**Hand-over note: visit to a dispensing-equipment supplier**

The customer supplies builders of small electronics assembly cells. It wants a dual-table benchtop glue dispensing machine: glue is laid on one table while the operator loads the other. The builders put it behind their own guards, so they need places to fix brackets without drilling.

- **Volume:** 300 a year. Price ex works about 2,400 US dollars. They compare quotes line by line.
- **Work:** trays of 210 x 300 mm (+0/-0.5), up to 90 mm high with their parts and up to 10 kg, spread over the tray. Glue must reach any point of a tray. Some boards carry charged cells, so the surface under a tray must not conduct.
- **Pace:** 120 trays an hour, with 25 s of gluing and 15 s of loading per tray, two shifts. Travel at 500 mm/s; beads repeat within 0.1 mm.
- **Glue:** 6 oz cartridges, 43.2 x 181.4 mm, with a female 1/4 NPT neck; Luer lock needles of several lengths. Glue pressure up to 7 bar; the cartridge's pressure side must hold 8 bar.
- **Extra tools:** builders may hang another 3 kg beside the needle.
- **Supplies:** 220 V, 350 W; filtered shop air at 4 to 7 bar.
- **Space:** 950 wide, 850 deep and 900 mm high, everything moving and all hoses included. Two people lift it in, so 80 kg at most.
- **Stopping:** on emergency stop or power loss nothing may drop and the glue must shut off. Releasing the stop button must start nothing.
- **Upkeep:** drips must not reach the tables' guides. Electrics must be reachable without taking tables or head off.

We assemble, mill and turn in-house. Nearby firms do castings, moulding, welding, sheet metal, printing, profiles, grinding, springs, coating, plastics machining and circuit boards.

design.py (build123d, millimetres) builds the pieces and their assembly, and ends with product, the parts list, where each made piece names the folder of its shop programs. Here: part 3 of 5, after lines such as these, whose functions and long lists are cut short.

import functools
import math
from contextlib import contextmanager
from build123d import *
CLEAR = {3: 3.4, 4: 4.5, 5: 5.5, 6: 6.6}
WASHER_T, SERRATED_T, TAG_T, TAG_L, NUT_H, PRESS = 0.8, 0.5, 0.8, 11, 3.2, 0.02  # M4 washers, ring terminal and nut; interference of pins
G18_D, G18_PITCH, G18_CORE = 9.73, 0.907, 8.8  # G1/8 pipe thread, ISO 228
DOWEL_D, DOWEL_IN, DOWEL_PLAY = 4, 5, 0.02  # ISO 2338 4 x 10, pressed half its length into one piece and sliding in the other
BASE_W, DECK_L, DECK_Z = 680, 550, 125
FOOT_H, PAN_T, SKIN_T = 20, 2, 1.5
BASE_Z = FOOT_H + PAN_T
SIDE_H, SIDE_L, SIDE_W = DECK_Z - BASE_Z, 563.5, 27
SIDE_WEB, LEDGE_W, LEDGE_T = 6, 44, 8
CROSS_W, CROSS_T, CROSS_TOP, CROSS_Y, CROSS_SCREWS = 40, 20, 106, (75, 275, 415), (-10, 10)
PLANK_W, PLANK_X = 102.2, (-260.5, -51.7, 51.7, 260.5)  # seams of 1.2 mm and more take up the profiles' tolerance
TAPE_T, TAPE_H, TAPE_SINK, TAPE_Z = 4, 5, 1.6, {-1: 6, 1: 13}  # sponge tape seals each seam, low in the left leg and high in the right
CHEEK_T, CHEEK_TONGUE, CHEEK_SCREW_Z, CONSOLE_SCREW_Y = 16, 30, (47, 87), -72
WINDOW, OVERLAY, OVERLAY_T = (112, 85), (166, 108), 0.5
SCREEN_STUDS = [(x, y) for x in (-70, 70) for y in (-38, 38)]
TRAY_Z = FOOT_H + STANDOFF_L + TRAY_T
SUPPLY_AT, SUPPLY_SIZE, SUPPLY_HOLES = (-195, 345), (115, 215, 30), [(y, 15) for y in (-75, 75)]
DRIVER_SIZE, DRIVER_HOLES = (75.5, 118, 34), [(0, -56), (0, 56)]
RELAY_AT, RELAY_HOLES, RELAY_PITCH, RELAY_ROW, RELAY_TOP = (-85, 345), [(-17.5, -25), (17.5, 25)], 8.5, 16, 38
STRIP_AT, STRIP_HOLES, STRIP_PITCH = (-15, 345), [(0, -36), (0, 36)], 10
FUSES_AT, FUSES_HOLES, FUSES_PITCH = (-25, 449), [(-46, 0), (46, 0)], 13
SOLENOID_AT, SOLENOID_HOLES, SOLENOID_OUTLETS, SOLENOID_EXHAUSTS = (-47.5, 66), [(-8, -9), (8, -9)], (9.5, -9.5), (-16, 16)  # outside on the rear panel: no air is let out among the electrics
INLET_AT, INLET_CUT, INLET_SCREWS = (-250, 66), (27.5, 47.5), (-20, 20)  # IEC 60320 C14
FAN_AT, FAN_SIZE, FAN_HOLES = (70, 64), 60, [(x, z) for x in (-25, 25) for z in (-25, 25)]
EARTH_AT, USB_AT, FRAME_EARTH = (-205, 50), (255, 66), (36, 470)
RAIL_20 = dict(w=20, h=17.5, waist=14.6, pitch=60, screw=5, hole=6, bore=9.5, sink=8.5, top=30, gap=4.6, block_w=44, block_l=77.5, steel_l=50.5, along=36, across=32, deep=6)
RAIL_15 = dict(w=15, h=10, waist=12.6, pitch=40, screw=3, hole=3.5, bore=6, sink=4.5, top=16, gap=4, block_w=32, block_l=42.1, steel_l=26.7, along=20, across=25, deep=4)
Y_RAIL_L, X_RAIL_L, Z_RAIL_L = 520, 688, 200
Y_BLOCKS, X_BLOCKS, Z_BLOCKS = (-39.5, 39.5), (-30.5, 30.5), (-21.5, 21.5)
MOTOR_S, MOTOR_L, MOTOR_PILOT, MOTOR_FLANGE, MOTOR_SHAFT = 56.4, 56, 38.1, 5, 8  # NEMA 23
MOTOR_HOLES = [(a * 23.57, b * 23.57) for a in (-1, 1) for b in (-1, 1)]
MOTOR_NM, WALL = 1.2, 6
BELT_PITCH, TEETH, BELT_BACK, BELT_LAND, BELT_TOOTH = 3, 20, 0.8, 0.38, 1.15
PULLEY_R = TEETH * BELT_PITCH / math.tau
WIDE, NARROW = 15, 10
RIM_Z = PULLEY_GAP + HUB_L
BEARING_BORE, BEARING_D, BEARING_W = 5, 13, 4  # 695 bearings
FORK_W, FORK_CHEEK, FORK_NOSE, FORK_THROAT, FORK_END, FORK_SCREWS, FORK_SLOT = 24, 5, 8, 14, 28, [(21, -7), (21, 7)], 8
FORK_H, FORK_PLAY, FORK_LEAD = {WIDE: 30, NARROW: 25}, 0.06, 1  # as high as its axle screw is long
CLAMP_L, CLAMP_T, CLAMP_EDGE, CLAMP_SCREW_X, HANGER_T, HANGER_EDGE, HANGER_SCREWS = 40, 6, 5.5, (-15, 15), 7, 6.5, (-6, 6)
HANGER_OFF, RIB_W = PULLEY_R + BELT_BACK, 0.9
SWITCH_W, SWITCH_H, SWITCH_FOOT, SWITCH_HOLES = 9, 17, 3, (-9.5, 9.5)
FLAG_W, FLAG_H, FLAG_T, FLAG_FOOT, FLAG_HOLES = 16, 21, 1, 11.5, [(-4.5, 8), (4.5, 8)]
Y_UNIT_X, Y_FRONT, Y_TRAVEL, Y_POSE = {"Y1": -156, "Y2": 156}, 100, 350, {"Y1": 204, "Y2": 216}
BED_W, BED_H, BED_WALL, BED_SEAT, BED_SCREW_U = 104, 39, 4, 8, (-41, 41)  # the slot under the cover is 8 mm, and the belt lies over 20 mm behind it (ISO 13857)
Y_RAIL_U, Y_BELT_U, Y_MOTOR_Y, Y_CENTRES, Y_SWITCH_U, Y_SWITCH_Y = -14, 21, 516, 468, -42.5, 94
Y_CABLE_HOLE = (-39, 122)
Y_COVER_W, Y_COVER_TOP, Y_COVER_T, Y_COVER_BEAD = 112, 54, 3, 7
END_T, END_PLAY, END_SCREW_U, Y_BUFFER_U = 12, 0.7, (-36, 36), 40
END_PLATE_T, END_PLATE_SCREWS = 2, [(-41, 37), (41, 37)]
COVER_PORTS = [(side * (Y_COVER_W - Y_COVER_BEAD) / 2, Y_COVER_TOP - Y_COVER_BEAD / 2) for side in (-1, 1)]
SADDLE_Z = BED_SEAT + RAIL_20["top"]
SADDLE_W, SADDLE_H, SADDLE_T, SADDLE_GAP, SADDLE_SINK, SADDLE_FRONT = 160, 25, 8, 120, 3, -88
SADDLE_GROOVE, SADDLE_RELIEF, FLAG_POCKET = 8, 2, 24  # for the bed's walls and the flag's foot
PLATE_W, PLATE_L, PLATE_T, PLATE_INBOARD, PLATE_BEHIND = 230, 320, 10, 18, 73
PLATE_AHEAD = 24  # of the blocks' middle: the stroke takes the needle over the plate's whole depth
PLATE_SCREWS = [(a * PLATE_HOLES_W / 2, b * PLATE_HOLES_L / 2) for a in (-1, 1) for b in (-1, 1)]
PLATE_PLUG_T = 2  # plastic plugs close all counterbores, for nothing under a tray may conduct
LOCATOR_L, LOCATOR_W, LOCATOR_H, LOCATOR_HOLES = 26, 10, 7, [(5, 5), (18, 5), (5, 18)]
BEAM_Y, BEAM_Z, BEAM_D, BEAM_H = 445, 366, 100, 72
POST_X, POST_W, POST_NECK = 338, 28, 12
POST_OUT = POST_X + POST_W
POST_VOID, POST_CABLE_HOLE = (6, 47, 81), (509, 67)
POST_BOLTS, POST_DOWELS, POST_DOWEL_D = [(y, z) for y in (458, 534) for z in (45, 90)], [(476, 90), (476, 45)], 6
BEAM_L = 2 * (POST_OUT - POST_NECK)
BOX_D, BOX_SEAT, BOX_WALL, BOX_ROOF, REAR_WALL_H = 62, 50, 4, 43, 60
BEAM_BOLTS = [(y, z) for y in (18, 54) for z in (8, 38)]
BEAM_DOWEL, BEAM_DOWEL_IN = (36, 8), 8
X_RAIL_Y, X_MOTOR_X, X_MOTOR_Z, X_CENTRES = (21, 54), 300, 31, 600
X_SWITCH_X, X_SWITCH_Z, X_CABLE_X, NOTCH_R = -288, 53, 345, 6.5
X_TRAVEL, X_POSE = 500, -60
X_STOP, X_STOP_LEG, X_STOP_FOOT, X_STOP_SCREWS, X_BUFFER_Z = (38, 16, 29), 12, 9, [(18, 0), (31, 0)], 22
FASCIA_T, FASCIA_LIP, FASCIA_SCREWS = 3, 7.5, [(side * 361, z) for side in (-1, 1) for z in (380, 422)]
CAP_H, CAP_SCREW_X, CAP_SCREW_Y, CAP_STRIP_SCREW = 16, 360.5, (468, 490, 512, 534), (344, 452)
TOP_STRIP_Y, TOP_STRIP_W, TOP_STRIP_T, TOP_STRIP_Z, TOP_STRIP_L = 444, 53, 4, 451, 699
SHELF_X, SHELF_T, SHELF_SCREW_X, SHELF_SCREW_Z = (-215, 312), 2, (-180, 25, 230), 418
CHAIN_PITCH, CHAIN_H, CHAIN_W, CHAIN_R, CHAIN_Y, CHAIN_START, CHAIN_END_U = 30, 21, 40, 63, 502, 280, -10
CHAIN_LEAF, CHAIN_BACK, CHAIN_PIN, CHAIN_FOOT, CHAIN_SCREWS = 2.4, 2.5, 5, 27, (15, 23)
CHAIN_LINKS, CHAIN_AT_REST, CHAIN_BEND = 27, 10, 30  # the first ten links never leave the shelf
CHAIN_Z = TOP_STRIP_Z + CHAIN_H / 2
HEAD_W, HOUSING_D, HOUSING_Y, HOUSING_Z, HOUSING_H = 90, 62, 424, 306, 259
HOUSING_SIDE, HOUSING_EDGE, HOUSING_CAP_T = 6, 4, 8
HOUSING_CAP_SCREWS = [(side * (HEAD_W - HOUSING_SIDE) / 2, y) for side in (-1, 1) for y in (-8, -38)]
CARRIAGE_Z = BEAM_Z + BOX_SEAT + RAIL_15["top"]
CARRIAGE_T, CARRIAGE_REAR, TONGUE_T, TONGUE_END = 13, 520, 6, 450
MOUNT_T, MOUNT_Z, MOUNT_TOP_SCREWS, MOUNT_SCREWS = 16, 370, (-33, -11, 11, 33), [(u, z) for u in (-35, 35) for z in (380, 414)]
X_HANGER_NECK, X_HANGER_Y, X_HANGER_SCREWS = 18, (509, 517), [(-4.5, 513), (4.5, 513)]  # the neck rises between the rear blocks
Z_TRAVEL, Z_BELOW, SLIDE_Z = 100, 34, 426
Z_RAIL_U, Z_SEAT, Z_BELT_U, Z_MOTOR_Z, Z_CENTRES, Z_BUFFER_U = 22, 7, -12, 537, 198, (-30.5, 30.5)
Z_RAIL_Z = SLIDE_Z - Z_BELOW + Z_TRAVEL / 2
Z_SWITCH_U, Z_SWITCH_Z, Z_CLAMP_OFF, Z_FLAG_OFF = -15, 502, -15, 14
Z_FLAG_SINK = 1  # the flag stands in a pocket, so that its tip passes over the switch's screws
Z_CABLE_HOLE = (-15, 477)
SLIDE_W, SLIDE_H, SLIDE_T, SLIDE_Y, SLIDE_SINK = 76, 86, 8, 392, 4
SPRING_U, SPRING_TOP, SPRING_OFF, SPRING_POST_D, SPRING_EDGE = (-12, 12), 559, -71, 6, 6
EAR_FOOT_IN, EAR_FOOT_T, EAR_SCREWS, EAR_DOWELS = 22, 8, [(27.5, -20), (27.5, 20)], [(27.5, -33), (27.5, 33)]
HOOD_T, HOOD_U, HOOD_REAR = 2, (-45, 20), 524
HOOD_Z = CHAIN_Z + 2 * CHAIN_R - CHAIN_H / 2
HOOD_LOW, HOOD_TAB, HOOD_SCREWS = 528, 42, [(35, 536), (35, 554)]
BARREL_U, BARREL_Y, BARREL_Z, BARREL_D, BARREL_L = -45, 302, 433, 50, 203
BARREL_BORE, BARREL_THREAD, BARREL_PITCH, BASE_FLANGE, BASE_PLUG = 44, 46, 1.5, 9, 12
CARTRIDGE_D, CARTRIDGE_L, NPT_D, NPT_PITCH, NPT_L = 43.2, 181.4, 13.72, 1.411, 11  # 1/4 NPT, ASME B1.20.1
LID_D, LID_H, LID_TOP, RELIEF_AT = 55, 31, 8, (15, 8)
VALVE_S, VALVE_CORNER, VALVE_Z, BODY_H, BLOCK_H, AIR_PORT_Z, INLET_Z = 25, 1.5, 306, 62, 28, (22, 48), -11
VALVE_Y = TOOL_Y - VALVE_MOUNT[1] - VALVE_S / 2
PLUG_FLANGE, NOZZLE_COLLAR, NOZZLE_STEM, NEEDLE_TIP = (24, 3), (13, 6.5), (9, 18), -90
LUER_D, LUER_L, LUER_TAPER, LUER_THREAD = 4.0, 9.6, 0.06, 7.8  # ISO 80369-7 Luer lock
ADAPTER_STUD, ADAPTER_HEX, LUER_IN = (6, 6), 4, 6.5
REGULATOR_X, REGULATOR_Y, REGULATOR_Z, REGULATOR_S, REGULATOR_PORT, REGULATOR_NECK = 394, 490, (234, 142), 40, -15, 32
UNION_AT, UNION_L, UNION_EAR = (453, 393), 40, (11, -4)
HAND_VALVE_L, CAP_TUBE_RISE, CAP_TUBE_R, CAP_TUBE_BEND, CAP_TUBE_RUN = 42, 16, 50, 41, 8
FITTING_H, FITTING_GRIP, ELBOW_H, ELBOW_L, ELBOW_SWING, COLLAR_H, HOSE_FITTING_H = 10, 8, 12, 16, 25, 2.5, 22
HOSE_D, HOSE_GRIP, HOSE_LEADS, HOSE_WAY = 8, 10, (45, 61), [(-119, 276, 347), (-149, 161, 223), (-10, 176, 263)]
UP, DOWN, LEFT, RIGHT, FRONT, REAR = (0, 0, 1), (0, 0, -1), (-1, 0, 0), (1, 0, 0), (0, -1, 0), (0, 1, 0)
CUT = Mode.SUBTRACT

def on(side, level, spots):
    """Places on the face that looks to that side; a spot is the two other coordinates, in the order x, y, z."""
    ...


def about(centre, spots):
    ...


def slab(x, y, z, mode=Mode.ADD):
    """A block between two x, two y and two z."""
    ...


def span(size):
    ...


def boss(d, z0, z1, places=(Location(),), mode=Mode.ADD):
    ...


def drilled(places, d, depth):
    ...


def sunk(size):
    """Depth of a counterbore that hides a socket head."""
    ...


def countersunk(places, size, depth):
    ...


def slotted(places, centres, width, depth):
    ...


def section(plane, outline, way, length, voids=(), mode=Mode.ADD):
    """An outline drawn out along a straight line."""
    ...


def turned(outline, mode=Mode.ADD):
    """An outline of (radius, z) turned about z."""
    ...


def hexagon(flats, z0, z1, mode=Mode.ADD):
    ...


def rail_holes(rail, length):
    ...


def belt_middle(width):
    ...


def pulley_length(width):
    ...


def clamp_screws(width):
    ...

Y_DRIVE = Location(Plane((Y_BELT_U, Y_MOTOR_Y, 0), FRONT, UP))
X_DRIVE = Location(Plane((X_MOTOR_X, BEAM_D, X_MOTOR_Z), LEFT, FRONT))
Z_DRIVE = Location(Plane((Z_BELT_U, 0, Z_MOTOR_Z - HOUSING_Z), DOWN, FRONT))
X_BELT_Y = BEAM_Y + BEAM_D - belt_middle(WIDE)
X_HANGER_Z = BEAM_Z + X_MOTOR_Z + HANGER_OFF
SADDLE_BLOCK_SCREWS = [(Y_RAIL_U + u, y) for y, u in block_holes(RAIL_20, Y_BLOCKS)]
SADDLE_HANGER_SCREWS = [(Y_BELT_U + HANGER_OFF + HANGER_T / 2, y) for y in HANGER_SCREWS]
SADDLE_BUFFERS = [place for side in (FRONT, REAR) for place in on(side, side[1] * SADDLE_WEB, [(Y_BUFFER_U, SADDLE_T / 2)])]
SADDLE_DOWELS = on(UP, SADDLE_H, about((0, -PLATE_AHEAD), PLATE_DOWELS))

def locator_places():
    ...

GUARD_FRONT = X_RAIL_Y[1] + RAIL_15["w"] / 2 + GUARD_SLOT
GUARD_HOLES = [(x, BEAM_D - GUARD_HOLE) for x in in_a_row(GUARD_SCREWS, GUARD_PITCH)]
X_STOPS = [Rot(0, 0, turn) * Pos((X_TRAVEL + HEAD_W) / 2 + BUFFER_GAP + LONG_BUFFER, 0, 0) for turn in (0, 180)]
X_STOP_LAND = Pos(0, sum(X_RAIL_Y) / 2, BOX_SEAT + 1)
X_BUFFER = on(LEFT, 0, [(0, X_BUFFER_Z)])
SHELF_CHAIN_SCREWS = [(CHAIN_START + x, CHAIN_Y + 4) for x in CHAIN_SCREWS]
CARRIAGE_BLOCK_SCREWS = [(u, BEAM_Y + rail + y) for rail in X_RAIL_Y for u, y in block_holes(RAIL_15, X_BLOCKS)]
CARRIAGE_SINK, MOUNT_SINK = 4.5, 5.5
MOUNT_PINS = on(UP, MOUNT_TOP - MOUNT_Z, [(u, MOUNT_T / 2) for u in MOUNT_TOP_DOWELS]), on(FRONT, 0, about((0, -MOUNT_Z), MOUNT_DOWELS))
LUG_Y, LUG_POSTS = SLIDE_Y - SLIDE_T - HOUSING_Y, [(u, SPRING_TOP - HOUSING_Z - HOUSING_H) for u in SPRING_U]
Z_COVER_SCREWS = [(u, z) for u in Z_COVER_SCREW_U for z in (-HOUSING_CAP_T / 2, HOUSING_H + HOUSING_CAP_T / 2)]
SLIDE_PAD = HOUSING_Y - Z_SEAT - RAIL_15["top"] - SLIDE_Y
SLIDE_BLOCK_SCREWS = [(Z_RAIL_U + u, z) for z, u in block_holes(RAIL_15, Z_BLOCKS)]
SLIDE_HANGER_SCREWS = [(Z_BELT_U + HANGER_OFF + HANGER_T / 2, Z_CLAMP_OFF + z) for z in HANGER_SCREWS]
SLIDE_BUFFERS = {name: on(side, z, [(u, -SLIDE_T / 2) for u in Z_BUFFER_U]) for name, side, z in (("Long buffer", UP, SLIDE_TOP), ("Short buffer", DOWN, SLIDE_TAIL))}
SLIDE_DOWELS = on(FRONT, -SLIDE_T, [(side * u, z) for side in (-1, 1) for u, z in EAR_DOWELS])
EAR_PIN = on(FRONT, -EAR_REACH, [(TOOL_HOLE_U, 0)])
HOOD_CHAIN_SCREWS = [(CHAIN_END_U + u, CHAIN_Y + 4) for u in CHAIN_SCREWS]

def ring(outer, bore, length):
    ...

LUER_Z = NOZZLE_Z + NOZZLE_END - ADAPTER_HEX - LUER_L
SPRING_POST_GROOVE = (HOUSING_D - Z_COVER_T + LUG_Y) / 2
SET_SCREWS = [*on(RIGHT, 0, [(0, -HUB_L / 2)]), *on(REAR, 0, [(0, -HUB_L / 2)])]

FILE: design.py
# ---------------------------------------------------------------- drag chain

OUTER_LEAF, INNER_LEAF = CHAIN_W / 2 - CHAIN_LEAF / 2, CHAIN_W / 2 - 1.5 * CHAIN_LEAF - 0.2
CHAIN_ROOM = CHAIN_W - 4 * CHAIN_LEAF - 0.4


def chain_leaves(middle, own, far, relieved=True):
    """Two cheeks, round about their own pin and hollowed for the neighbour's."""
    r = CHAIN_H / 2
    with BuildSketch(Plane.XZ.offset(middle), Plane.XZ.offset(-middle)) as leaves:
        with Locations(((own + far) / 2, 0)):
            Rectangle(abs(far - own), CHAIN_H)
        with Locations((own, 0)):
            Circle(r)
        if relieved:
            with Locations((far, 0)):
                Circle(r + 0.2, mode=CUT)
            Polygon((far, 0), (far + 8, 13), (far - 8, 13), align=None, mode=CUT)
    extrude(leaves.sketch, CHAIN_LEAF / 2, both=True)


def chain_pins(x):
    boss(CHAIN_PIN, INNER_LEAF, CHAIN_W / 2 - 0.1, [*on(FRONT, 0, [(x, 0)]), *on(REAR, 0, [(x, 0)])])


def make_chain_link():
    """Closed on its back, with a bar across its inner side; it bends toward +z."""
    r, bar = CHAIN_H / 2, (CHAIN_H / 2 + 0.5, CHAIN_PITCH - CHAIN_H / 2 - 0.5)
    with BuildPart() as link:
        chain_leaves(OUTER_LEAF, 0, CHAIN_PITCH)
        chain_leaves(INNER_LEAF, CHAIN_PITCH, 0)
        slab(bar, span(CHAIN_W), (-r, r))
        slab(bar, span(CHAIN_ROOM), span(CHAIN_H - 2 * CHAIN_BACK), CUT)
        slab((bar[0] - 2, bar[1] + 2), span(CHAIN_ROOM - 0.4), (r - CHAIN_BACK, r))
        slab((0.3, CHAIN_PITCH - 0.3), span(CHAIN_ROOM - 0.4), (-r, CHAIN_BACK - r))
        chain_pins(CHAIN_PITCH)
        boss(CHAIN_PIN + 0.2, -CHAIN_W, CHAIN_W, on(FRONT, 0, [(0, 0)]), CUT)
    return link.part


def chain_end(leaf):
    """An end bracket with its foot at the bottom, reaching toward +x from its pin."""
    r, wide = CHAIN_H / 2, 2 * leaf + CHAIN_LEAF
    chain_leaves(leaf, 0, CHAIN_FOOT, relieved=False)
    slab((r + 0.5, CHAIN_FOOT), span(wide), (-r, CHAIN_BACK - r))
    section(Plane.XZ.offset(CHAIN_W), [(r, r), (CHAIN_FOOT, r), (CHAIN_FOOT, -2)], REAR, 2 * CHAIN_W, mode=CUT)
    drilled(on(UP, CHAIN_BACK - r, [(x, 4) for x in CHAIN_SCREWS]), CLEAR[3], CHAIN_BACK)


def make_chain_anchor():
    with BuildPart() as end:
        chain_end(INNER_LEAF)
        chain_pins(0)
    return end.part


def make_chain_head():
    with BuildPart() as end:
        chain_end(OUTER_LEAF)
        boss(CHAIN_PIN + 0.2, -CHAIN_W, CHAIN_W, on(FRONT, 0, [(0, 0)]), CUT)
    return end.part


def halved(low, high, too_low):
    for _ in range(32):
        middle = (low + high) / 2
        low, high = (middle, high) if too_low(middle) else (low, middle)
    return low


@functools.cache
def chain_at(head_x):
    """x, z and heading of each pin, with the head there: along the shelf, round the loop and back."""

    def laid(centre):
        def point(s):
            turn = min(max(s - CHAIN_START + centre, 0) / CHAIN_R, math.pi)
            flat = min(s, CHAIN_START - centre)
            return CHAIN_START - flat - CHAIN_R * math.sin(turn) + (s - flat - turn * CHAIN_R), CHAIN_Z + CHAIN_R * (1 - math.cos(turn))

        s, pins = 0, [point(0)]
        for _ in range(CHAIN_LINKS):
            s = halved(s + 0.9 * CHAIN_PITCH, s + 1.1 * CHAIN_PITCH, lambda v: math.dist(point(v), pins[-1]) < CHAIN_PITCH)
            pins.append(point(s))
        return pins

    pins = laid(halved(-BASE_W, CHAIN_START, lambda centre: laid(centre)[-1][0] < head_x + CHAIN_END_U))
    headings = [abs(math.degrees(math.atan2(b[1] - a[1], a[0] - b[0]))) for a, b in zip(pins, pins[1:])]
    return [(x, z, heading) for (x, z), heading in zip(pins, headings + [180])]


def chain_bends(head_x):
    headings = [heading for _, _, heading in chain_at(head_x)]
    return [b - a for a, b in zip([0] + headings, headings)]


# ---------------------------------------------------------------- electrics

BUTTON_DEEP, FEED_DEEP, USB_DEEP, SCREEN_DEEP, PLUG_TOP = 47, 26, 30, 20, 20
SUPPLY_TERMINALS = {name: (SUPPLY_AT[0] + (k - 4) * 9.5, SUPPLY_AT[1] + SUPPLY_SIZE[1] / 2 - 1.5, TRAY_Z + 11) for k, name in enumerate(("L", "N", "PE", "-1", "-2", "-3", "+1", "+2", "+3"))}


def make_power_supply():
    wide, long, high = SUPPLY_SIZE
    with BuildPart() as supply:
        slab(span(wide), span(long), (0, high))
        slab(span(wide - 4), (long / 2 - 17, long / 2), (8, high), CUT)
        with Locations((0, long / 2 - 7, 11)), GridLocations(9.5, 1, len(SUPPLY_TERMINALS), 1):
            Box(8, 11, 6)
        drilled(on(UP, high, [(0, -45)]), 60, 2)  # fan
        with Locations((0, 40, high)), GridLocations(1, 8, 1, 9):
            Box(90, 3, 2, mode=CUT)
        drilled(on(LEFT, -wide / 2, SUPPLY_HOLES), 4, 5)
    return supply.part


def make_terminal_cover():
    """Clips over the supply's screw terminals; the wires leave to the rear."""
    wide, long, _ = SUPPLY_SIZE
    with BuildPart() as cover:
        slab(span(wide - 4), (long / 2 - 17, long / 2), (8, 17))
        slab(span(wide - 8), (long / 2 - 17, long / 2), (8, 15), CUT)
    return cover.part


def make_stepper_driver():
    wide, long, high = DRIVER_SIZE
    with BuildPart() as driver:
        slab(span(wide), span(long), (0, 3))
        slab((12 - wide / 2, wide / 2), span(long - 18), (0, high))
        with Locations((6, 0, high)), GridLocations(7, 1, 8, 1):  # fins
            Box(4, long, 12, mode=CUT)
        slotted([Pos(x, y + math.copysign(2, y), 3) * Rot(0, 0, 90) for x, y in DRIVER_HOLES], 4, CLEAR[4], 3)
    return driver.part


def make_driver_plugs():
    """Keyed screw plugs: signals in front, supply and motor behind."""
    wide = DRIVER_SIZE[0]
    with BuildPart() as plugs:
        slab((-wide / 2, 12 - wide / 2), span(88), (3, 6))
        for y in ((-44, -14), (6, 44)):
            slab((-wide / 2, 12 - wide / 2), y, (3, PLUG_TOP))
    return plugs.part


def make_relay():
    """Its terminals, from the left: three poles, the mirror contact and the coil."""
    with BuildPart() as relay:
        slab(span(45), span(58), (0, 2))
        slab(span(45), span(40), (0, RELAY_TOP - 2))
        slab(span(45), span(24), (0, 57))
        with Locations((0, 0, RELAY_TOP - 1)), GridLocations(RELAY_PITCH, 2 * RELAY_ROW, 5, 2):
            Cylinder(3, 2)
        slab((-2 * RELAY_PITCH, -RELAY_PITCH), (-RELAY_ROW - 2, -RELAY_ROW + 2), (RELAY_TOP - 2, RELAY_TOP - 1))  # links the first two poles in series
        drilled(on(UP, 2, RELAY_HOLES), CLEAR[4], 2)
    return relay.part


def make_terminal_strip():
    with BuildPart() as strip:
        slab(span(22), span(82), (0, 6))
        with Locations((0, 0, 10)), GridLocations(1, STRIP_PITCH, 1, 6):
            Box(22, STRIP_PITCH - 1, 8)
        drilled(on(UP, 6, STRIP_HOLES), CLEAR[4], 6)
    return strip.part


def make_fuse_strip():
    """Six holders for 5 x 20 fuses, fed from the rear."""
    with BuildPart() as strip:
        slab(span(104), span(40), (0, 6))
        with Locations((0, 0, 10)), GridLocations(FUSES_PITCH, 1, 6, 1):
            Box(FUSES_PITCH - 1, 40, 8)
        with Locations((0, 0, 18)), GridLocations(FUSES_PITCH, 1, 6, 1):
            Box(FUSES_PITCH - 4, 23, 8)
        drilled(on(UP, 6, FUSES_HOLES), CLEAR[4], 6)
    return strip.part


def make_mains_inlet():
    wide, high = INLET_CUT
    with BuildPart() as inlet:
        slab(span(31), span(51.5), (0, 3))
        slab(span(50), span(12), (0, 3))
        slab(span(wide - 1), span(high - 1), (-24, 0))
        slab(span(24), (-22, -5), (-13, 3), CUT)
        with Locations((-7, -12, -7), (7, -12, -7), (0, -16, -7)):
            Box(2, 4, 12)
        slab(span(20), (8, 21), (3, 6))  # rocker
        slab(span(22), (-3, 4), (3, 4))  # fuse drawer
        with Locations((-7, 14, -28), (7, 14, -28), (0, -16, -28)):
            Box(4.8, 0.8, 8)
        countersunk(on(UP, 3, [(x, 0) for x in INLET_SCREWS]), 3, 3)
    return inlet.part


def make_earth_tag():
    with BuildPart() as tag:
        boss(8, 0, TAG_T)
        slab(span(6), (0, TAG_L), (0, TAG_T))
        boss(4.3, 0, TAG_T, mode=CUT)
    return tag.part


def make_fan():
    with BuildPart() as fan:
        with BuildSketch():
            RectangleRounded(FAN_SIZE, FAN_SIZE, 4)
            Circle(FAN_SIZE / 2 - 1.5, mode=CUT)
        extrude(amount=15)
        boss(26, 0, 14)
        with Locations((0, 0, 1)), PolarLocations(20, 4):
            Box(18, 3, 2)
        with Locations((0, 0, 8.5)), PolarLocations(19.5, 7):
            Box(15, 12, 1, rotation=(40, 0, 0))
        drilled(on(UP, 15, FAN_HOLES), 4.3, 15)
    return fan.part


def make_touch_screen():
    """Its glass stands in the console's window; z = 0 is the console's face."""
    with BuildPart() as screen:
        slab(span(WINDOW[0] + 2), span(WINDOW[1] + 2), (-SKIN_T, 0))
        slab(span(152), span(92), (-SKIN_T - 2, -SKIN_T))
        slab(span(126), span(92), (-SCREEN_DEEP, -SKIN_T))
        drilled(on(UP, -SKIN_T, SCREEN_STUDS), CLEAR[3], 2)
    return screen.part


def make_panel_body(thread, collar, high, deep, square=False):
    """Collar, threaded barrel and contact block of a panel switch or socket."""
    with BuildPart() as body:
        if square:
            slab(span(collar), span(collar), (0, high))
        else:
            turned([(0, 0), (collar / 2, 0), (collar / 2, high - 2), (collar / 2 - 2, high), (0, high)])
        boss(thread, -14, 0)
        slab(span(0.65 * thread), span(0.65 * thread), (-deep, -14))
    return body.part


def make_stop_head():
    with BuildPart() as head:
        turned([(0, 11), (10, 11), (10, 17), (20, 21), (20, 29), (18.5, 31), (15.5, 31), (15, 31.6), (0, 32)])
    return head.part


def make_start_head():
    with BuildPart() as head:
        boss(23, 11, 15)
        fillet(head.edges().sort_by(Axis.Z)[-1], 1)
    return head.part


def make_feed_head():
    with BuildPart() as head:
        slab(span(14), span(14), (7, 9))
        chamfer(head.edges().group_by(Axis.Z)[-1], 0.5)
    return head.part


# ---------------------------------------------------------------- air and glue fittings


def make_collar(tube):
    """The release ring of a push-in fitting."""
    return ring(tube + 6.5, tube, COLLAR_H)


def make_straight_fitting(tube):
    with BuildPart() as fitting:
        boss(G18_D, -5.5, 0)
        hexagon(12, 0, 5)
        boss(11.5, 0, FITTING_H)
        boss(tube - 2, -5.5, FITTING_H, mode=CUT)
        boss(tube, FITTING_H - FITTING_GRIP, FITTING_H, mode=CUT)
    return fitting.part


def make_elbow(tube, thread, stud, tee=False):
    """The tube enters along x, ELBOW_H over the seat."""
    d, across = tube + 6, on(RIGHT, 0, [(0, ELBOW_H)])
    with BuildPart() as elbow:
        boss(thread, -stud, 0)
        hexagon(thread + 3, 0, 4)
        boss(d - 1.5, 0, ELBOW_H)
        boss(d, -ELBOW_L if tee else -d / 2, ELBOW_L, across)
        boss(tube - 2, -stud, ELBOW_H, mode=CUT)
        boss(tube, -ELBOW_L if tee else -1.5, ELBOW_L, across, CUT)
    return elbow.part


def make_union():
    with BuildPart() as union:
        boss(12, *span(UNION_L))
        slab((-6.5, -3.5), (0, UNION_EAR[0] + 4), (UNION_EAR[1] - 4, UNION_EAR[1] + 4))
        boss(6, *span(UNION_L), mode=CUT)
        drilled(on(RIGHT, -3.5, [UNION_EAR]), CLEAR[3], 3)
    return union.part


def make_hand_valve():
    """Its run lies along z, its knob toward -x."""
    knob = on(LEFT, 0, [(0, 0)])
    with BuildPart() as valve:
        boss(13, *span(HAND_VALVE_L))
        boss(16, -7, 10, knob)
        boss(18, 10, 14, knob)
        section(Plane.YZ.offset(-14), [(-2.5, -7), (2.5, -7), (1.5, 8), (-1.5, 8)], LEFT, 8)
        slab((0, 15), span(8), span(24))
        drilled(on(FRONT, -4, [(11, -8), (11, 8)]), 3.2, 8)
        boss(6, *span(HAND_VALVE_L), mode=CUT)
    return valve.part


def cap_tube_end():
    """Where the short tube from the cap points when it leaves its bend."""
    return Pos(CAP_TUBE_R, 0, CAP_TUBE_RISE) * Rot(0, CAP_TUBE_BEND, 0) * Pos(-CAP_TUBE_R, 0, 0)

def make_cap_tube():
    end = cap_tube_end()
    with BuildPart() as tube:
        with BuildLine() as way:
            Line((0, 0, FITTING_H - FITTING_GRIP), (0, 0, CAP_TUBE_RISE))
            TangentArc((0, 0, CAP_TUBE_RISE), end.position, tangent=UP)
            Line(end.position, (end * Pos(0, 0, CAP_TUBE_RUN + COLLAR_H + 12)).position)
        with BuildSketch(Plane.XY.offset(FITTING_H - FITTING_GRIP)):
            Circle(3)
            Circle(2, mode=CUT)
        sweep(path=way.wire())
    return tube.part


def make_hose_fitting():
    high = HOSE_FITTING_H - COLLAR_H
    with BuildPart() as fitting:
        boss(G18_D, -6, 0)
        hexagon(14, 0, 8)
        boss(13.5, 0, high)
        boss(HOSE_D - 3, -6, high, mode=CUT)
        boss(HOSE_D, HOSE_FITTING_H - HOSE_GRIP, high, mode=CUT)
    return fitting.part


HOSE_START = Vector(BARREL_U, BARREL_Y, BARREL_Z - BASE_FLANGE - HOSE_FITTING_H)


def make_glue_hose():
    """Origin at the mouth of the barrel's outlet fitting."""
    end = Vector(0, VALVE_Y - VALVE_S / 2 - HOSE_FITTING_H, VALVE_Z + INLET_Z) - HOSE_START
    with BuildPart() as hose:
        with BuildLine() as way:
            Bezier((0, 0, 0), (0, 0, -HOSE_LEADS[0]), *[Vector(point) - HOSE_START for point in HOSE_WAY], end - Vector(0, HOSE_LEADS[1], 0), end)
        with BuildSketch():
            Circle(HOSE_D / 2)
            Circle(HOSE_D / 2 - 1.5, mode=CUT)
        sweep(path=way.edge())
        for face in hose.faces().filter_by(GeomType.PLANE):
            extrude(face, HOSE_GRIP)
    return hose.part


def make_relief_valve():
    with BuildPart() as valve:
        boss(5, -4, 0)
        hexagon(8, 0, 4)
        boss(4, 4, 8)
        with Locations(Location((0, 7, 7), (8, 0, 0))):  # pull ring
            Torus(8.5, 0.8)
    return valve.part


def make_silencer():
    with BuildPart() as silencer:
        boss(G18_D, -5.5, 0)
        hexagon(12, 0, 3)
        boss(10, 3, 6)
    return silencer.part


SOLENOID_THREADS = on(REAR, 13.5, [(x, 9) for x in SOLENOID_OUTLETS]) + on(FRONT, -13.5, [(x, 9) for x in (0, *SOLENOID_EXHAUSTS)])


def make_solenoid_valve():
    """Lies on z = 0: outlets at +y, supply and exhausts at -y."""
    with BuildPart() as valve:
        slab((-35, 42), span(27), (0, 18))
        slab((42, 68), span(22), (0, 18))  # coil
        boss(14, 0, 8, on(RIGHT, 68, [(0, 9)]))
        slab((48, 66), (11, 32), (2, 16))  # keyed plug
        drilled(SOLENOID_THREADS, G18_D, 8)
        drilled(on(UP, 18, SOLENOID_HOLES), 3.3, 18)
    return valve.part


REGULATOR_PORTS = [*on(FRONT, -REGULATOR_S / 2, [(0, REGULATOR_PORT)]), *on(REAR, REGULATOR_S / 2, [(0, REGULATOR_PORT)]), *on(RIGHT, REGULATOR_S / 2, [(0, REGULATOR_PORT)])]


def make_regulator():
    with BuildPart() as regulator:
        slab(span(REGULATOR_S), span(REGULATOR_S), (-28, 0))
        chamfer(regulator.edges().filter_by(Axis.Z), 9)
        boss(22, -34, -28)
        boss(REGULATOR_NECK, 0, 13)
        turned([(0, 13), (13.5, 13), (13, 44), (11, 46), (0, 46)])
        with Locations((0, 0, 34)), PolarLocations(13.6, 12):
            Cylinder(1.2, 24, mode=CUT)
        drilled(REGULATOR_PORTS, G18_D, 9)
    return regulator.part


def make_gauge():
    with BuildPart() as gauge:
        boss(G18_D, -8, 0)
        hexagon(14, 0, 8)
        turned([(0, 8), (17, 8), (19.5, 10.5), (19.5, 34), (18, 34), (18, 30), (0, 30)])
    return gauge.part


def make_gauge_dial():
    with BuildPart() as dial:
        boss(36, 30, 32)
        with Locations((0, 0, 32)), PolarLocations(15, 11, start_angle=45, angular_range=270, endpoint=True):
            Box(4, 0.6, 0.6, mode=CUT)
        slab((-3, 13), span(1), (32, 32.6))
    return dial.part


def make_cartridge():
    """Stands on its neck."""
    r = CARTRIDGE_D / 2
    with BuildPart() as cartridge:
        turned([(NPT_D / 2, 0), (9.5, 0), (9.5, 12), (r, 24), (r, CARTRIDGE_L), (r - 1.3, CARTRIDGE_L), (r - 1.3, 25), (NPT_D / 2, 12)])
    return cartridge.part


def make_cartridge_piston():
    r = CARTRIDGE_D / 2 - 1.3
    with BuildPart() as piston:
        turned([(0, 0), (r, 0), (r, 18), (r - 1, 18), (r - 1, 2), (0, 2)])
    return piston.part


def make_luer_adapter():
    """Origin at the shoulder of its stud."""
    (stud, long), tip = ADAPTER_STUD, -ADAPTER_HEX - LUER_L
    with BuildPart() as adapter:
        boss(stud, 0, long)
        hexagon(9, -ADAPTER_HEX, 0)
        boss(10, tip + 2.1, -ADAPTER_HEX)
        boss(LUER_THREAD, tip, -ADAPTER_HEX, mode=CUT)
        turned([(0, -ADAPTER_HEX), ((LUER_D + LUER_TAPER * LUER_L) / 2, -ADAPTER_HEX), (LUER_D / 2, tip), (0, tip)])
        boss(2, tip, long, mode=CUT)
    return adapter.part


def make_needle():
    """Origin at the tip of the Luer cone."""
    tip, thread = NEEDLE_TIP - LUER_Z, LUER_THREAD / 2
    with BuildPart() as needle:
        turned([((LUER_D + LUER_TAPER * LUER_IN) / 2, LUER_IN), (thread, LUER_IN), (thread, 1.5), (3.2, 1.5), (3, -2), (1.4, -7), (0.65, -7), (0.65, tip), (0.42, tip), (0.42, -5), (LUER_D / 2, -1), (LUER_D / 2, 0)])
    return needle.part


# ---------------------------------------------------------------- putting it together

PLACES, BODIES, JOINS, ORDER, JOINTS, COUPLES, DRIVES, STOPS = {}, {"frame": []}, [], [], [], [], [], []
BENCH, CARRIER = [ORDER], ["frame"]


def facing(point, x_dir, z_dir):
    return Location(Plane(point, x_dir, z_dir))


def pointing(place, way=UP):
    return (place * Pos(way)).position - place.position


def listed(vector):
    return [round(v, 3) + 0.0 for v in vector]


def add(name, places):
    """New copies of a piece on the body in hand; gives their names."""
    known = PLACES.setdefault(name, [])
    names = [f"{name}-{len(known) + k + 1}" for k in range(len(places))]
    known += places
    BODIES.setdefault(CARRIER[-1], []).extend(names)
    return names


def step(names, way, travel=60, **how):
    BENCH[-1].append({"put": names, **(how or {"from": listed(way), "travel": travel})})


def put(name, places, way=None, travel=60, **how):
    """One step of the order; unless a way is given, the copies come from their own +z."""
    places = [places] if isinstance(places, Location) else places
    names = add(name, places)
    step(names, way or pointing(places[0]), travel, **how)
    return names if len(names) > 1 else names[0]


def unit(parts, way=None, travel=60):
    """The parts of one bought unit, which go in together."""
    names = [add(name, [place])[0] for name, place in parts]
    step(names, way or pointing(parts[0][1]), travel)
    return names


def screws(kind, size, length, places, frame=Location()):
    return put(f"{kind} screw M{size}x{length}", [frame * place for place in places], travel=length + size + 2)


@contextmanager
def body(name):
    CARRIER.append(name)
    yield
    CARRIER.pop()


@contextmanager
def group(name, way, travel=80, **how):
    BENCH.append([])
    yield
    ORDER.append({"group": name, "steps": BENCH.pop()})
    step([f"@{name}"], way, travel, **how)


def fitting(name, place, mouths):
    """A push-in fitting with a release ring at each mouth."""
    return unit([(name, place), *[(f"{name} ring", place * mouth) for mouth in mouths]], travel=25)[0]


OVER, SIZE = Rot(180, 0, 0), {WIDE: "Wide", NARROW: "Narrow"}
STRAIGHT_MOUTH = [Pos(0, 0, FITTING_H)]
ELBOW_MOUTH, TEE_MOUTH = on(RIGHT, ELBOW_L, [(0, ELBOW_H)]), on(LEFT, -ELBOW_L, [(0, ELBOW_H)])
HOSE_MOUTH = [Pos(0, 0, HOSE_FITTING_H - COLLAR_H)]


def both_ends(length):
    return [Pos(0, 0, length / 2), Pos(0, 0, -length / 2) * OVER]


def fit_rail(name, rail, length, place, screw_length):
    put(name, place)
    screws("Cap", rail["screw"], screw_length, on(UP, rail["h"] - rail["sink"], [(x, 0) for x in rail_holes(rail, length)]), place)


def fit_blocks(name, place, spots, travel, end=LEFT):
    """Blocks slide on over one end of the rail."""
    return [put(name, place * Pos(x, 0, 0), pointing(place, end), travel) for x in sorted(spots, reverse=end == LEFT)]


def fit_dowels(frame, places, piece):
    for place in places:
        JOINS.append([put("Dowel 4x10", frame * place * Pos(0, 0, -DOWEL_IN), travel=8), piece, "press"])


def fit_bush(place, wall, name="Grommet 12"):
    JOINS.append([put(name, place, travel=15), wall, "press"])  # its lip snaps behind the wall


def fit_clinch_nuts(size, places, sheet):
    JOINS.extend([nut, sheet, "press"] for nut in put(f"Clinch nut M{size}", places, travel=6))


def washered(kind, length, places):
    put("Washer M4", places, travel=5)
    screws(kind, 4, length, [place * Pos(0, 0, WASHER_T) for place in places])


def fit_switch(place, way=None):
    put("Home switch", place, way, 20)
    screws("Button", 3, 8, on(UP, SWITCH_FOOT, [(x, 0) for x in SWITCH_HOLES]), place)


def fit_flag(place):
    put("Home flag", place, travel=10)
    screws("Button", 3, 6, on(UP, FLAG_T, FLAG_HOLES), place)


def fit_bearing(place, wheel, travel):
    """Its outer ring turns with the wheel; gives the outer and the inner ring."""
    with body(wheel):
        rings = add("Bearing outer ring", [place])
    rings += add("Bearing inner ring", [place])
    step(rings, pointing(place), travel)
    return rings


def fit_tensioner(axis, frame, width, centres):
    """No pressing force goes through the balls of the idler's bearings."""
    size, high = SIZE[width], pulley_length(width)
    fork, wheel = frame * Pos(centres, 0, WALL), frame * Pos(centres, 0, RIM_Z)
    put(f"{size} idler fork", fork)
    with group(f"{axis} idler", pointing(frame, LEFT), 30):
        with body(f"{axis} idler"):
            idler = put(f"{size} idler", wheel)
        with group(f"{axis} idler axle", pointing(frame, DOWN), 25):  # pressed into the idler by the outer ring
            sleeve = put(f"{size} idler sleeve", fork * Pos(0, 0, FORK_CHEEK))
            first = fit_bearing(wheel, f"{axis} idler", 25)  # pressed by its inner ring, with the sleeve's flange on the anvil
        second = fit_bearing(wheel * Pos(0, 0, high - BEARING_W), f"{axis} idler", 10)  # pressed by both rings, with flange and idler on a stepped anvil
        for outer, inner in (first, second):
            JOINS.extend([[outer, idler, "press"], [inner, sleeve, "press"]])
    screws("Sunk", 3, FORK_H[width], [OVER], fork)
    JOINTS.append({"name": f"{axis} idler", "type": "hinge", "on": CARRIER[-1], "moves": f"{axis} idler", "at": listed(wheel.position), "axis": listed(pointing(frame))})
    return idler


def fit_belt(axis, frame, width, centres, carriage, place, way=None):
    """The belt is cut to its count of teeth, threaded through the tensioner and clamped on the bench; the closed loop goes in before its carriage."""
    with group(f"{axis} belt", way or pointing(frame)):
        idler = fit_tensioner(axis, frame, width, centres)
        belt = put(f"{axis[0]} belt", frame * Pos(0, 0, belt_middle(width) - width / 2), in_place="threaded")
        with body(carriage):
            clamp = put(f"{SIZE[width]} toothed plate", place * Pos(0, 0, -BELT_BACK - BELT_LAND - BELT_TOOTH), pointing(place, DOWN), 5)
            put(f"{axis[0]} belt hanger", place, travel=10)
            if axis == "X":
                screws("Cap", 3, 16, on(UP, HANGER_T, clamp_screws(width)), place)
                fit_flag(HEAD * facing((-CLAMP_L / 2, X_BELT_Y, BEAM_Z + X_SWITCH_Z), REAR, LEFT))
            else:
                screws("Cap", 3, 12, on(UP, HANGER_T - sunk(3), clamp_screws(width)), place)
    washered("Cap", 12, [frame * spot for spot in on(DOWN, 0, about((centres, 0), FORK_SCREWS))])
    return belt, clamp, idler


def fit_motor(axis, frame, width, loop, turn=0, sense=1):
    """The slack loop of the belt is lifted over the pulley's rim as the motor goes in."""
    case, (belt, clamp, idler), braked = frame * Rot(0, 0, turn), loop, axis == "Z"
    motor = "Z motor" if braked else "Motor"
    with group(f"{axis} motor", pointing(frame, DOWN), 40):
        parts = [add(f"{motor} {name}", [case])[0] for name in ["flange", "stator", "end"] + ["brake"] * braked]
        with body(f"{axis} rotor"):
            rotor = add(f"{motor} rotor", [frame])
            step(parts + rotor, pointing(frame))
            pulley = put(f"{SIZE[width]} pulley", frame * Pos(0, 0, RIM_Z), travel=30)
            for place in SET_SCREWS:
                put("Set screw M4x5", frame * Pos(0, 0, RIM_Z) * place * Pos(0, 0, MOTOR_SHAFT / 2 + 4.5), travel=8)
    screws("Cap", 4, 10, on(DOWN, -MOTOR_FLANGE, MOTOR_HOLES), frame)
    JOINTS.append({"name": f"{axis} rotor", "type": "hinge", "on": CARRIER[-1], "moves": f"{axis} rotor", "at": listed(frame.position), "axis": listed(pointing(frame))})
    peak = MOTOR_NM * 1000 / PULLEY_R  # from the holding torque; half of it is left at 500 rpm
    DRIVES.append({"joint": axis, "by": [parts[1], rotor[0]], "rated": round(peak / 2), "peak": int(peak), "speed": 500, **({"brake": True} if braked else {})})
    COUPLES.append({"follows": f"{axis} rotor", "drive": axis, "ratio": sense * 360 / (TEETH * BELT_PITCH), "between": [clamp, pulley], "belt": belt})
    COUPLES.append({"follows": f"{axis} idler", "drive": f"{axis} rotor", "between": [idler, pulley], "belt": belt})


def hanger_place(frame, along, width):
    return frame * Pos(along, HANGER_OFF, belt_middle(width)) * Rot(-90, 0, 0)


def slide_joint(axis, on_body, moves, at, way, low, high):
    JOINTS.insert(0, {"name": axis, "type": "slide", "on": on_body, "moves": moves, "at": listed(at), "axis": list(way), "range": [low, high]})


SIDES = (("Left", LEFT), ("Right", RIGHT))
FRAME_TAG = Pos(FRAME_EARTH[0] - BASE_W / 2, FRAME_EARTH[1], BASE_Z + LEDGE_T + SERRATED_T) * Rot(0, 0, -90)


def build_frame():
    put("Cross member", [Pos(0, y, CROSS_TOP) for y in CROSS_Y])
    for name, side in SIDES:
        x, inward = side[0] * BASE_W / 2, LEFT if side == RIGHT else RIGHT
        put(f"{name} side member", Pos(x, 0, BASE_Z), side)
        screws("Sunk", 6, 20, on(side, x, [(y + off, CROSS_TOP - CROSS_T / 2) for y in CROSS_Y for off in CROSS_SCREWS]))
        put(f"{name} cheek", Pos(x, 0, BASE_Z), FRONT)
        screws("Sunk", 5, 16, on(side, x, [(CHEEK_TONGUE / 2, z) for z in CHEEK_SCREW_Z]))
        with group(f"{name.lower()} upright", side, 30):
            post = put(f"{name} upright", Pos(side[0] * POST_X, BEAM_Y, BASE_Z))
            JOINS.extend([pin, post, "press"] for pin in put("Dowel 6x16", on(inward, x + side[0] * 12, POST_DOWELS), travel=20))
        screws("Cap", 6, 20, on(inward, x - side[0] * SIDE_WEB, POST_BOLTS))
    fit_bush(on(LEFT, BASE_W / 2 - SIDE_WEB, [POST_CABLE_HOLE])[0], "Right side member-1", "Grommet 22")
    put("Serrated washer", FRAME_TAG * Pos(0, 0, -SERRATED_T), travel=8)
    put("Earth tag", FRAME_TAG, travel=8)
    screws("Button", 4, 8, [FRAME_TAG * Pos(0, 0, TAG_T)])


def build_y_unit(axis):
    bed, at, table = Pos(Y_UNIT_X[axis], 0, CROSS_TOP), Y_POSE[axis], f"{axis} table"
    frame, rail, saddle = bed * Y_DRIVE, bed * Pos(Y_RAIL_U, DECK_L / 2, BED_SEAT) * Rot(0, 0, 90), bed * Pos(0, at, SADDLE_Z)
    with group(f"{axis} unit", UP, 120):
        fit_bush(bed * on(DOWN, 0, [Y_CABLE_HOLE])[0], put("Y bed", bed))
        fit_rail("Y rail", RAIL_20, Y_RAIL_L, rail, 16)
        with body(table):
            fit_blocks("Y block", rail, [at - DECK_L / 2 + y for y in Y_BLOCKS], 300)
        fit_switch(bed * Pos(Y_SWITCH_U, Y_SWITCH_Y, WALL) * Rot(0, 0, 90))
        loop = fit_belt(axis, frame, WIDE, Y_CENTRES, table, hanger_place(frame, Y_MOTOR_Y - at, WIDE))
        for y in (0, DECK_L - END_T):
            put("Y end block", bed * Pos(0, y, 0))
            screws("Sunk", 4, 16, on(DOWN, 0, [(u, y + END_T / 2) for u in END_SCREW_U]), bed)
        fit_motor(axis, frame, WIDE, loop)
        screws("Cap", 4, 25, on(FRONT, sunk(4), [(Y_BELT_U, belt_middle(WIDE))]), bed)
    screws("Sunk", 4, 16, on(UP, WALL, [(u, y) for u in BED_SCREW_U for y in CROSS_Y]), bed)
    with body(table):
        with group(f"{axis} saddle", UP):
            fit_dowels(saddle, SADDLE_DOWELS, put("Saddle", saddle))
            for place in SADDLE_BUFFERS:
                put("Long buffer", saddle * place, travel=12)
            fit_flag(saddle * facing((Y_SWITCH_U, 0, SADDLE_RELIEF), REAR, DOWN))
        screws("Cap", 5, 10, on(UP, SADDLE_T - SADDLE_SINK, SADDLE_BLOCK_SCREWS), saddle)
        screws("Cap", 4, 12, on(UP, SADDLE_T - sunk(4), SADDLE_HANGER_SCREWS), saddle)
    slide_joint(axis, "frame", table, (rail * Pos(at - DECK_L / 2, 0, RAIL_20["h"])).position, REAR, Y_FRONT - at, Y_FRONT + Y_TRAVEL - at)


def close_y_unit(axis):
    bed = Pos(Y_UNIT_X[axis], 0, CROSS_TOP)
    put("Y cover", bed * Pos(0, 0, Y_COVER_TOP))
    for side, face in ((FRONT, -END_PLATE_T), (REAR, DECK_L + END_PLATE_T)):
        put("Y end plate", bed * Pos(0, max(face, 0), 0), side, 10)
        screws("Button", 4, 8, on(side, face, END_PLATE_SCREWS), bed)
        screws("Button", 3, 8, on(side, face, COVER_PORTS), bed)
    saddle, left = bed * Pos(0, Y_POSE[axis] - PLATE_AHEAD, SADDLE_Z + SADDLE_H), Y_UNIT_X[axis] < 0
    plate = saddle * Pos(PLATE_INBOARD if left else -PLATE_INBOARD, PLATE_BEHIND, 0) * Rot(0, 0, 180 * left)
    with body(f"{axis} table"):
        with group(f"{axis} plate", UP, 20):
            laminate = put("Fixture plate", plate)
            put("Corner locator", [plate * place for place in locator_places()], travel=10)
            screws("Cap", 3, 10, [place * Pos(*spot, LOCATOR_H - sunk(3)) for place in locator_places() for spot in LOCATOR_HOLES], plate)
        screws("Cap", 4, 14, on(UP, PLATE_T - PLATE_PLUG_T - sunk(4), PLATE_SCREWS), saddle)
        holes = [spot for y in (-PLATE_BEHIND, PLATE_BEHIND) for spot in about((PLATE_INBOARD, y), PLATE_SCREWS)]
        JOINS.extend([plug, laminate, "press"] for plug in put("Hole plug", [plate * place for place in on(UP, PLATE_T, holes)], travel=5))


def build_deck():
    for k, x in enumerate(PLANK_X):
        with group(f"plank {k + 1}", REAR, SIDE_L + 20):
            plank = put("Deck plank", Pos(x, 0, CROSS_TOP))
            for side, z in TAPE_Z.items():
                JOINS.append([put("Deck seal", Pos(x + side * (PLANK_W / 2 - TAPE_SINK + TAPE_T / 2), 0, CROSS_TOP + z), (side, 0, 0), 8), plank, "glue"])


BEAM, HEAD = Pos(0, BEAM_Y, BEAM_Z), Pos(X_POSE, 0, 0)
HOUSING = HEAD * Pos(0, HOUSING_Y, HOUSING_Z)


def build_gantry():
    frame, rails, counterbores = BEAM * X_DRIVE, [BEAM * Pos(0, y, BOX_SEAT) for y in X_RAIL_Y], CARRIAGE_Z + CARRIAGE_T - CARRIAGE_SINK
    with group("beam", UP, 90):
        fit_bush(BEAM * on(REAR, BEAM_D, [(X_CABLE_X, X_MOTOR_Z)])[0], put("Beam", BEAM))
        loop = fit_belt("X", frame, WIDE, X_CENTRES, "head", HEAD * Pos(0, X_BELT_Y, X_HANGER_Z), UP)
        fit_switch(BEAM * facing((X_SWITCH_X, BEAM_D - WALL, X_SWITCH_Z), LEFT, FRONT), UP)
        for rail in rails:
            fit_rail("X rail", RAIL_15, X_RAIL_L, rail, 12)
        with body("head"):
            for rail in rails:
                for x, end in zip(X_BLOCKS, (LEFT, RIGHT)):
                    fit_blocks("Head block", rail, [X_POSE + x], 400, end)
            put("X carriage", HEAD * Pos(0, HOUSING_Y, CARRIAGE_Z))
            screws("Cap", 3, 12, on(UP, counterbores, CARRIAGE_BLOCK_SCREWS), HEAD)
            screws("Cap", 4, 16, on(UP, counterbores, X_HANGER_SCREWS), HEAD)
        for stop in [BEAM * X_STOP_LAND * place for place in X_STOPS]:
            put("X stop", stop)
            screws("Cap", 4, 16, on(UP, X_STOP_FOOT, X_STOP_SCREWS), stop)
            put("Long buffer", stop * X_BUFFER[0], travel=12)
    for _, side in SIDES:
        JOINS.append([put("Dowel 6x20", BEAM * on(side, side[0] * (BEAM_L / 2 - BEAM_DOWEL_IN), [BEAM_DOWEL])[0], travel=25), "Beam-1", "press"])
        screws("Cap", 6, 20, on(side, side[0] * (POST_OUT - sunk(6)), BEAM_BOLTS), BEAM)
    fit_motor("X", frame, WIDE, loop, 180, -1)
    screws("Cap", 4, 45, on(LEFT, sunk(4) - POST_OUT, [(X_BELT_Y, BEAM_Z + X_MOTOR_Z)]))
    put("Belt guard", BEAM * Pos(0, GUARD_FRONT, REAR_WALL_H), REAR, 30)
    screws("Button", 3, 6, on(UP, REAR_WALL_H + SKIN_T, GUARD_HOLES), BEAM)
    put("Front cover", Pos(0, BEAM_Y - FASCIA_T, BEAM_Z), FRONT)
    screws("Button", 3, 8, on(FRONT, BEAM_Y - FASCIA_T, FASCIA_SCREWS))
    with group("top strip", UP, 20):
        put("Top strip", Pos(0, TOP_STRIP_Y, TOP_STRIP_Z))
        for name, side in SIDES:
            put(f"{name} beam cap", Pos(side[0] * POST_X, BEAM_Y, BEAM_Z + BEAM_H), travel=20)
        screws("Button", 3, 6, on(UP, BEAM_Z + BEAM_H + CAP_H, [(x, CAP_STRIP_SCREW[1]) for x in span(2 * CAP_STRIP_SCREW[0])]))
    screws("Bright", 4, 20, on(UP, BEAM_Z + BEAM_H + CAP_H - sunk(4), [(x, y) for x in span(2 * CAP_SCREW_X) for y in CAP_SCREW_Y]))
    with group("chain shelf", UP):
        fit_clinch_nuts(3, on(DOWN, TOP_STRIP_Z - SHELF_T, SHELF_CHAIN_SCREWS), put("Chain shelf", Pos(0, BEAM_Y + BEAM_D, TOP_STRIP_Z)))
    screws("Button", 4, 8, on(REAR, BEAM_Y + BEAM_D + SHELF_T, [(x, SHELF_SCREW_Z) for x in SHELF_SCREW_X]))
    slide_joint("X", "frame", "head", (X_POSE, BEAM_Y + X_RAIL_Y[0], CARRIAGE_Z), RIGHT, -X_TRAVEL / 2 - X_POSE, X_TRAVEL / 2 - X_POSE)


SPRING_FEET = [HEAD * Pos(u, SLIDE_Y - SLIDE_T - SPRING_POST_GROOVE, SLIDE_Z + SPRING_OFF + SPRING_POST_D / 2) for u in SPRING_U]


def build_head():
    frame, slide, inside = HOUSING * Z_DRIVE, HEAD * Pos(0, SLIDE_Y, SLIDE_Z), HOUSING_Y - WALL
    rail = HEAD * facing((Z_RAIL_U, HOUSING_Y - Z_SEAT, Z_RAIL_Z), DOWN, FRONT)
    with group("Z housing", FRONT, path=[[0, 0, -DOWEL_IN - 2], [0, -80, 0]]):
        fit_bush(HEAD * on(REAR, HOUSING_Y, [Z_CABLE_HOLE])[0], put("Z housing", HOUSING))
        fit_rail("Z rail", RAIL_15, Z_RAIL_L, rail, 12)
        with body("slide"):
            fit_blocks("Head block", rail, [Z_RAIL_Z - SLIDE_Z + z for z in Z_BLOCKS], 200)
        fit_switch(HEAD * facing((Z_SWITCH_U, inside, Z_SWITCH_Z), DOWN, FRONT))
        loop = fit_belt("Z", frame, NARROW, Z_CENTRES, "slide", hanger_place(frame, Z_MOTOR_Z - SLIDE_Z - Z_CLAMP_OFF, NARROW))
        with group("Z mount", REAR):
            mount = HEAD * Pos(0, HOUSING_Y, MOUNT_Z)
            fit_dowels(mount, sum(MOUNT_PINS, []), put("Z mount", mount))
        screws("Cap", 5, 16, on(REAR, HOUSING_Y + MOUNT_T - MOUNT_SINK, MOUNT_SCREWS), HEAD)
    screws("Cap", 5, 16, on(UP, CARRIAGE_Z + CARRIAGE_T, [(u, HOUSING_Y + MOUNT_T / 2) for u in MOUNT_TOP_SCREWS]), HEAD)
    fit_motor("Z", frame, NARROW, loop)
    with body("slide"):
        with group("Z slide", FRONT):
            fit_dowels(slide, SLIDE_DOWELS, put("Z slide", slide, FRONT))
            for name, places in SLIDE_BUFFERS.items():
                put(name, [slide * place for place in places], travel=12)
            fit_flag(slide * facing((Z_SWITCH_U, -Z_FLAG_SINK, Z_FLAG_OFF), DOWN, REAR))
            put("Spring post", [slide * place for place in on(FRONT, -SLIDE_T, [(u, SPRING_OFF) for u in SPRING_U])], travel=10)
        screws("Cap", 3, 16, on(FRONT, SLIDE_SINK - SLIDE_T, SLIDE_BLOCK_SCREWS), slide)
        screws("Cap", 4, 16, on(FRONT, -SLIDE_T, SLIDE_HANGER_SCREWS), slide)
        for name, turn in (("right", 0), ("left", 180)):
            ear = slide * Pos(0, -SLIDE_T, 0) * Rot(0, turn, 0)
            with group(f"{name} ear", FRONT):
                fit_dowels(ear, EAR_PIN, put("Z ear", ear))
            screws("Cap", 4, 14, on(FRONT, -EAR_FOOT_T, EAR_SCREWS), ear)
    for name, cap in (("Z top cap", HOUSING * Pos(0, 0, HOUSING_H)), ("Z bottom cap", HOUSING * Rot(0, 180, 0))):
        put(name, cap, travel=20)
        screws("Button", 3, 14, on(UP, HOUSING_CAP_T, HOUSING_CAP_SCREWS), cap)
    put("Spring post", [HOUSING * Pos(0, 0, HOUSING_H) * place for place in on(FRONT, LUG_Y, LUG_POSTS)], travel=25)
    put("Z spring", SPRING_FEET, FRONT)  # hooked into the posts' grooves
    screws("Cap", 4, 20, on(DOWN, sunk(4) - HOUSING_CAP_T, [(Z_BELT_U, -belt_middle(NARROW))]), HOUSING)
    put("Z cover", HOUSING * Pos(0, -HOUSING_D, 0), FRONT)
    screws("Button", 3, 8, on(FRONT, -HOUSING_D, Z_COVER_SCREWS), HOUSING)
    with group("chain bracket", UP):
        fit_clinch_nuts(3, [HEAD * place for place in on(DOWN, HOOD_Z - HOOD_T, HOOD_CHAIN_SCREWS)], put("Chain bracket", HEAD * Pos(0, HOUSING_Y, HOOD_Z)))
    screws("Button", 4, 8, on(REAR, HOUSING_Y + HOOD_T, HOOD_SCREWS), HEAD)
    slide_joint("Z", "head", "slide", (X_POSE + Z_RAIL_U, SLIDE_Y + SLIDE_PAD, SLIDE_Z), UP, -Z_BELOW, Z_TRAVEL - Z_BELOW)


def link_body(k):
    return "head" if k == CHAIN_LINKS else f"link {k + 1}" if k >= CHAIN_AT_REST else "frame"


def link_place(k):
    x, z, heading = chain_at(X_POSE)[k]
    return Pos(x, CHAIN_Y, z) * Rot(0, heading, 0) * Rot(0, 0, 180)


def build_chain():
    put("Chain anchor", Pos(CHAIN_START, CHAIN_Y, CHAIN_Z))
    screws("Button", 3, 6, on(UP, TOP_STRIP_Z + CHAIN_BACK, SHELF_CHAIN_SCREWS))
    with body("head"):
        put("Chain head", HEAD * Pos(CHAIN_END_U, CHAIN_Y, HOOD_Z + CHAIN_H / 2))
        screws("Button", 3, 6, on(UP, HOOD_Z + CHAIN_BACK, HOOD_CHAIN_SCREWS), HEAD)
    for k, bend in enumerate(chain_bends(X_POSE)[:CHAIN_LINKS]):
        with body(link_body(k)):
            put("Chain link", link_place(k), in_place="opened")
        if k >= CHAIN_AT_REST:
            slack = 0.5 * (k > CHAIN_AT_REST)
            JOINTS.append({"name": link_body(k), "type": "hinge", "on": link_body(k - 1), "moves": link_body(k), "at": listed(link_place(k).position), "axis": list(REAR),
                           "range": [round(-bend - slack, 2), round(CHAIN_BEND - bend, 2)], "limp": True})


VALVE = HEAD * Pos(0, VALVE_Y, VALVE_Z)
VALVE_ELBOWS = [VALVE * facing((0, -VALVE_S / 2, z), UP, FRONT) * Rot(0, 0, swing) for z, swing in zip(AIR_PORT_Z, (ELBOW_SWING, 0))]
VALVE_INLET = VALVE * on(FRONT, -VALVE_S / 2, [(0, INLET_Z)])[0]
BARREL = HEAD * Pos(BARREL_U, BARREL_Y, BARREL_Z)
LID = BARREL * Pos(0, 0, BARREL_L)

HAND_VALVE = LID * Pos(0, 0, LID_TOP) * cap_tube_end() * Pos(0, 0, CAP_TUBE_RUN + COLLAR_H + HAND_VALVE_L / 2)
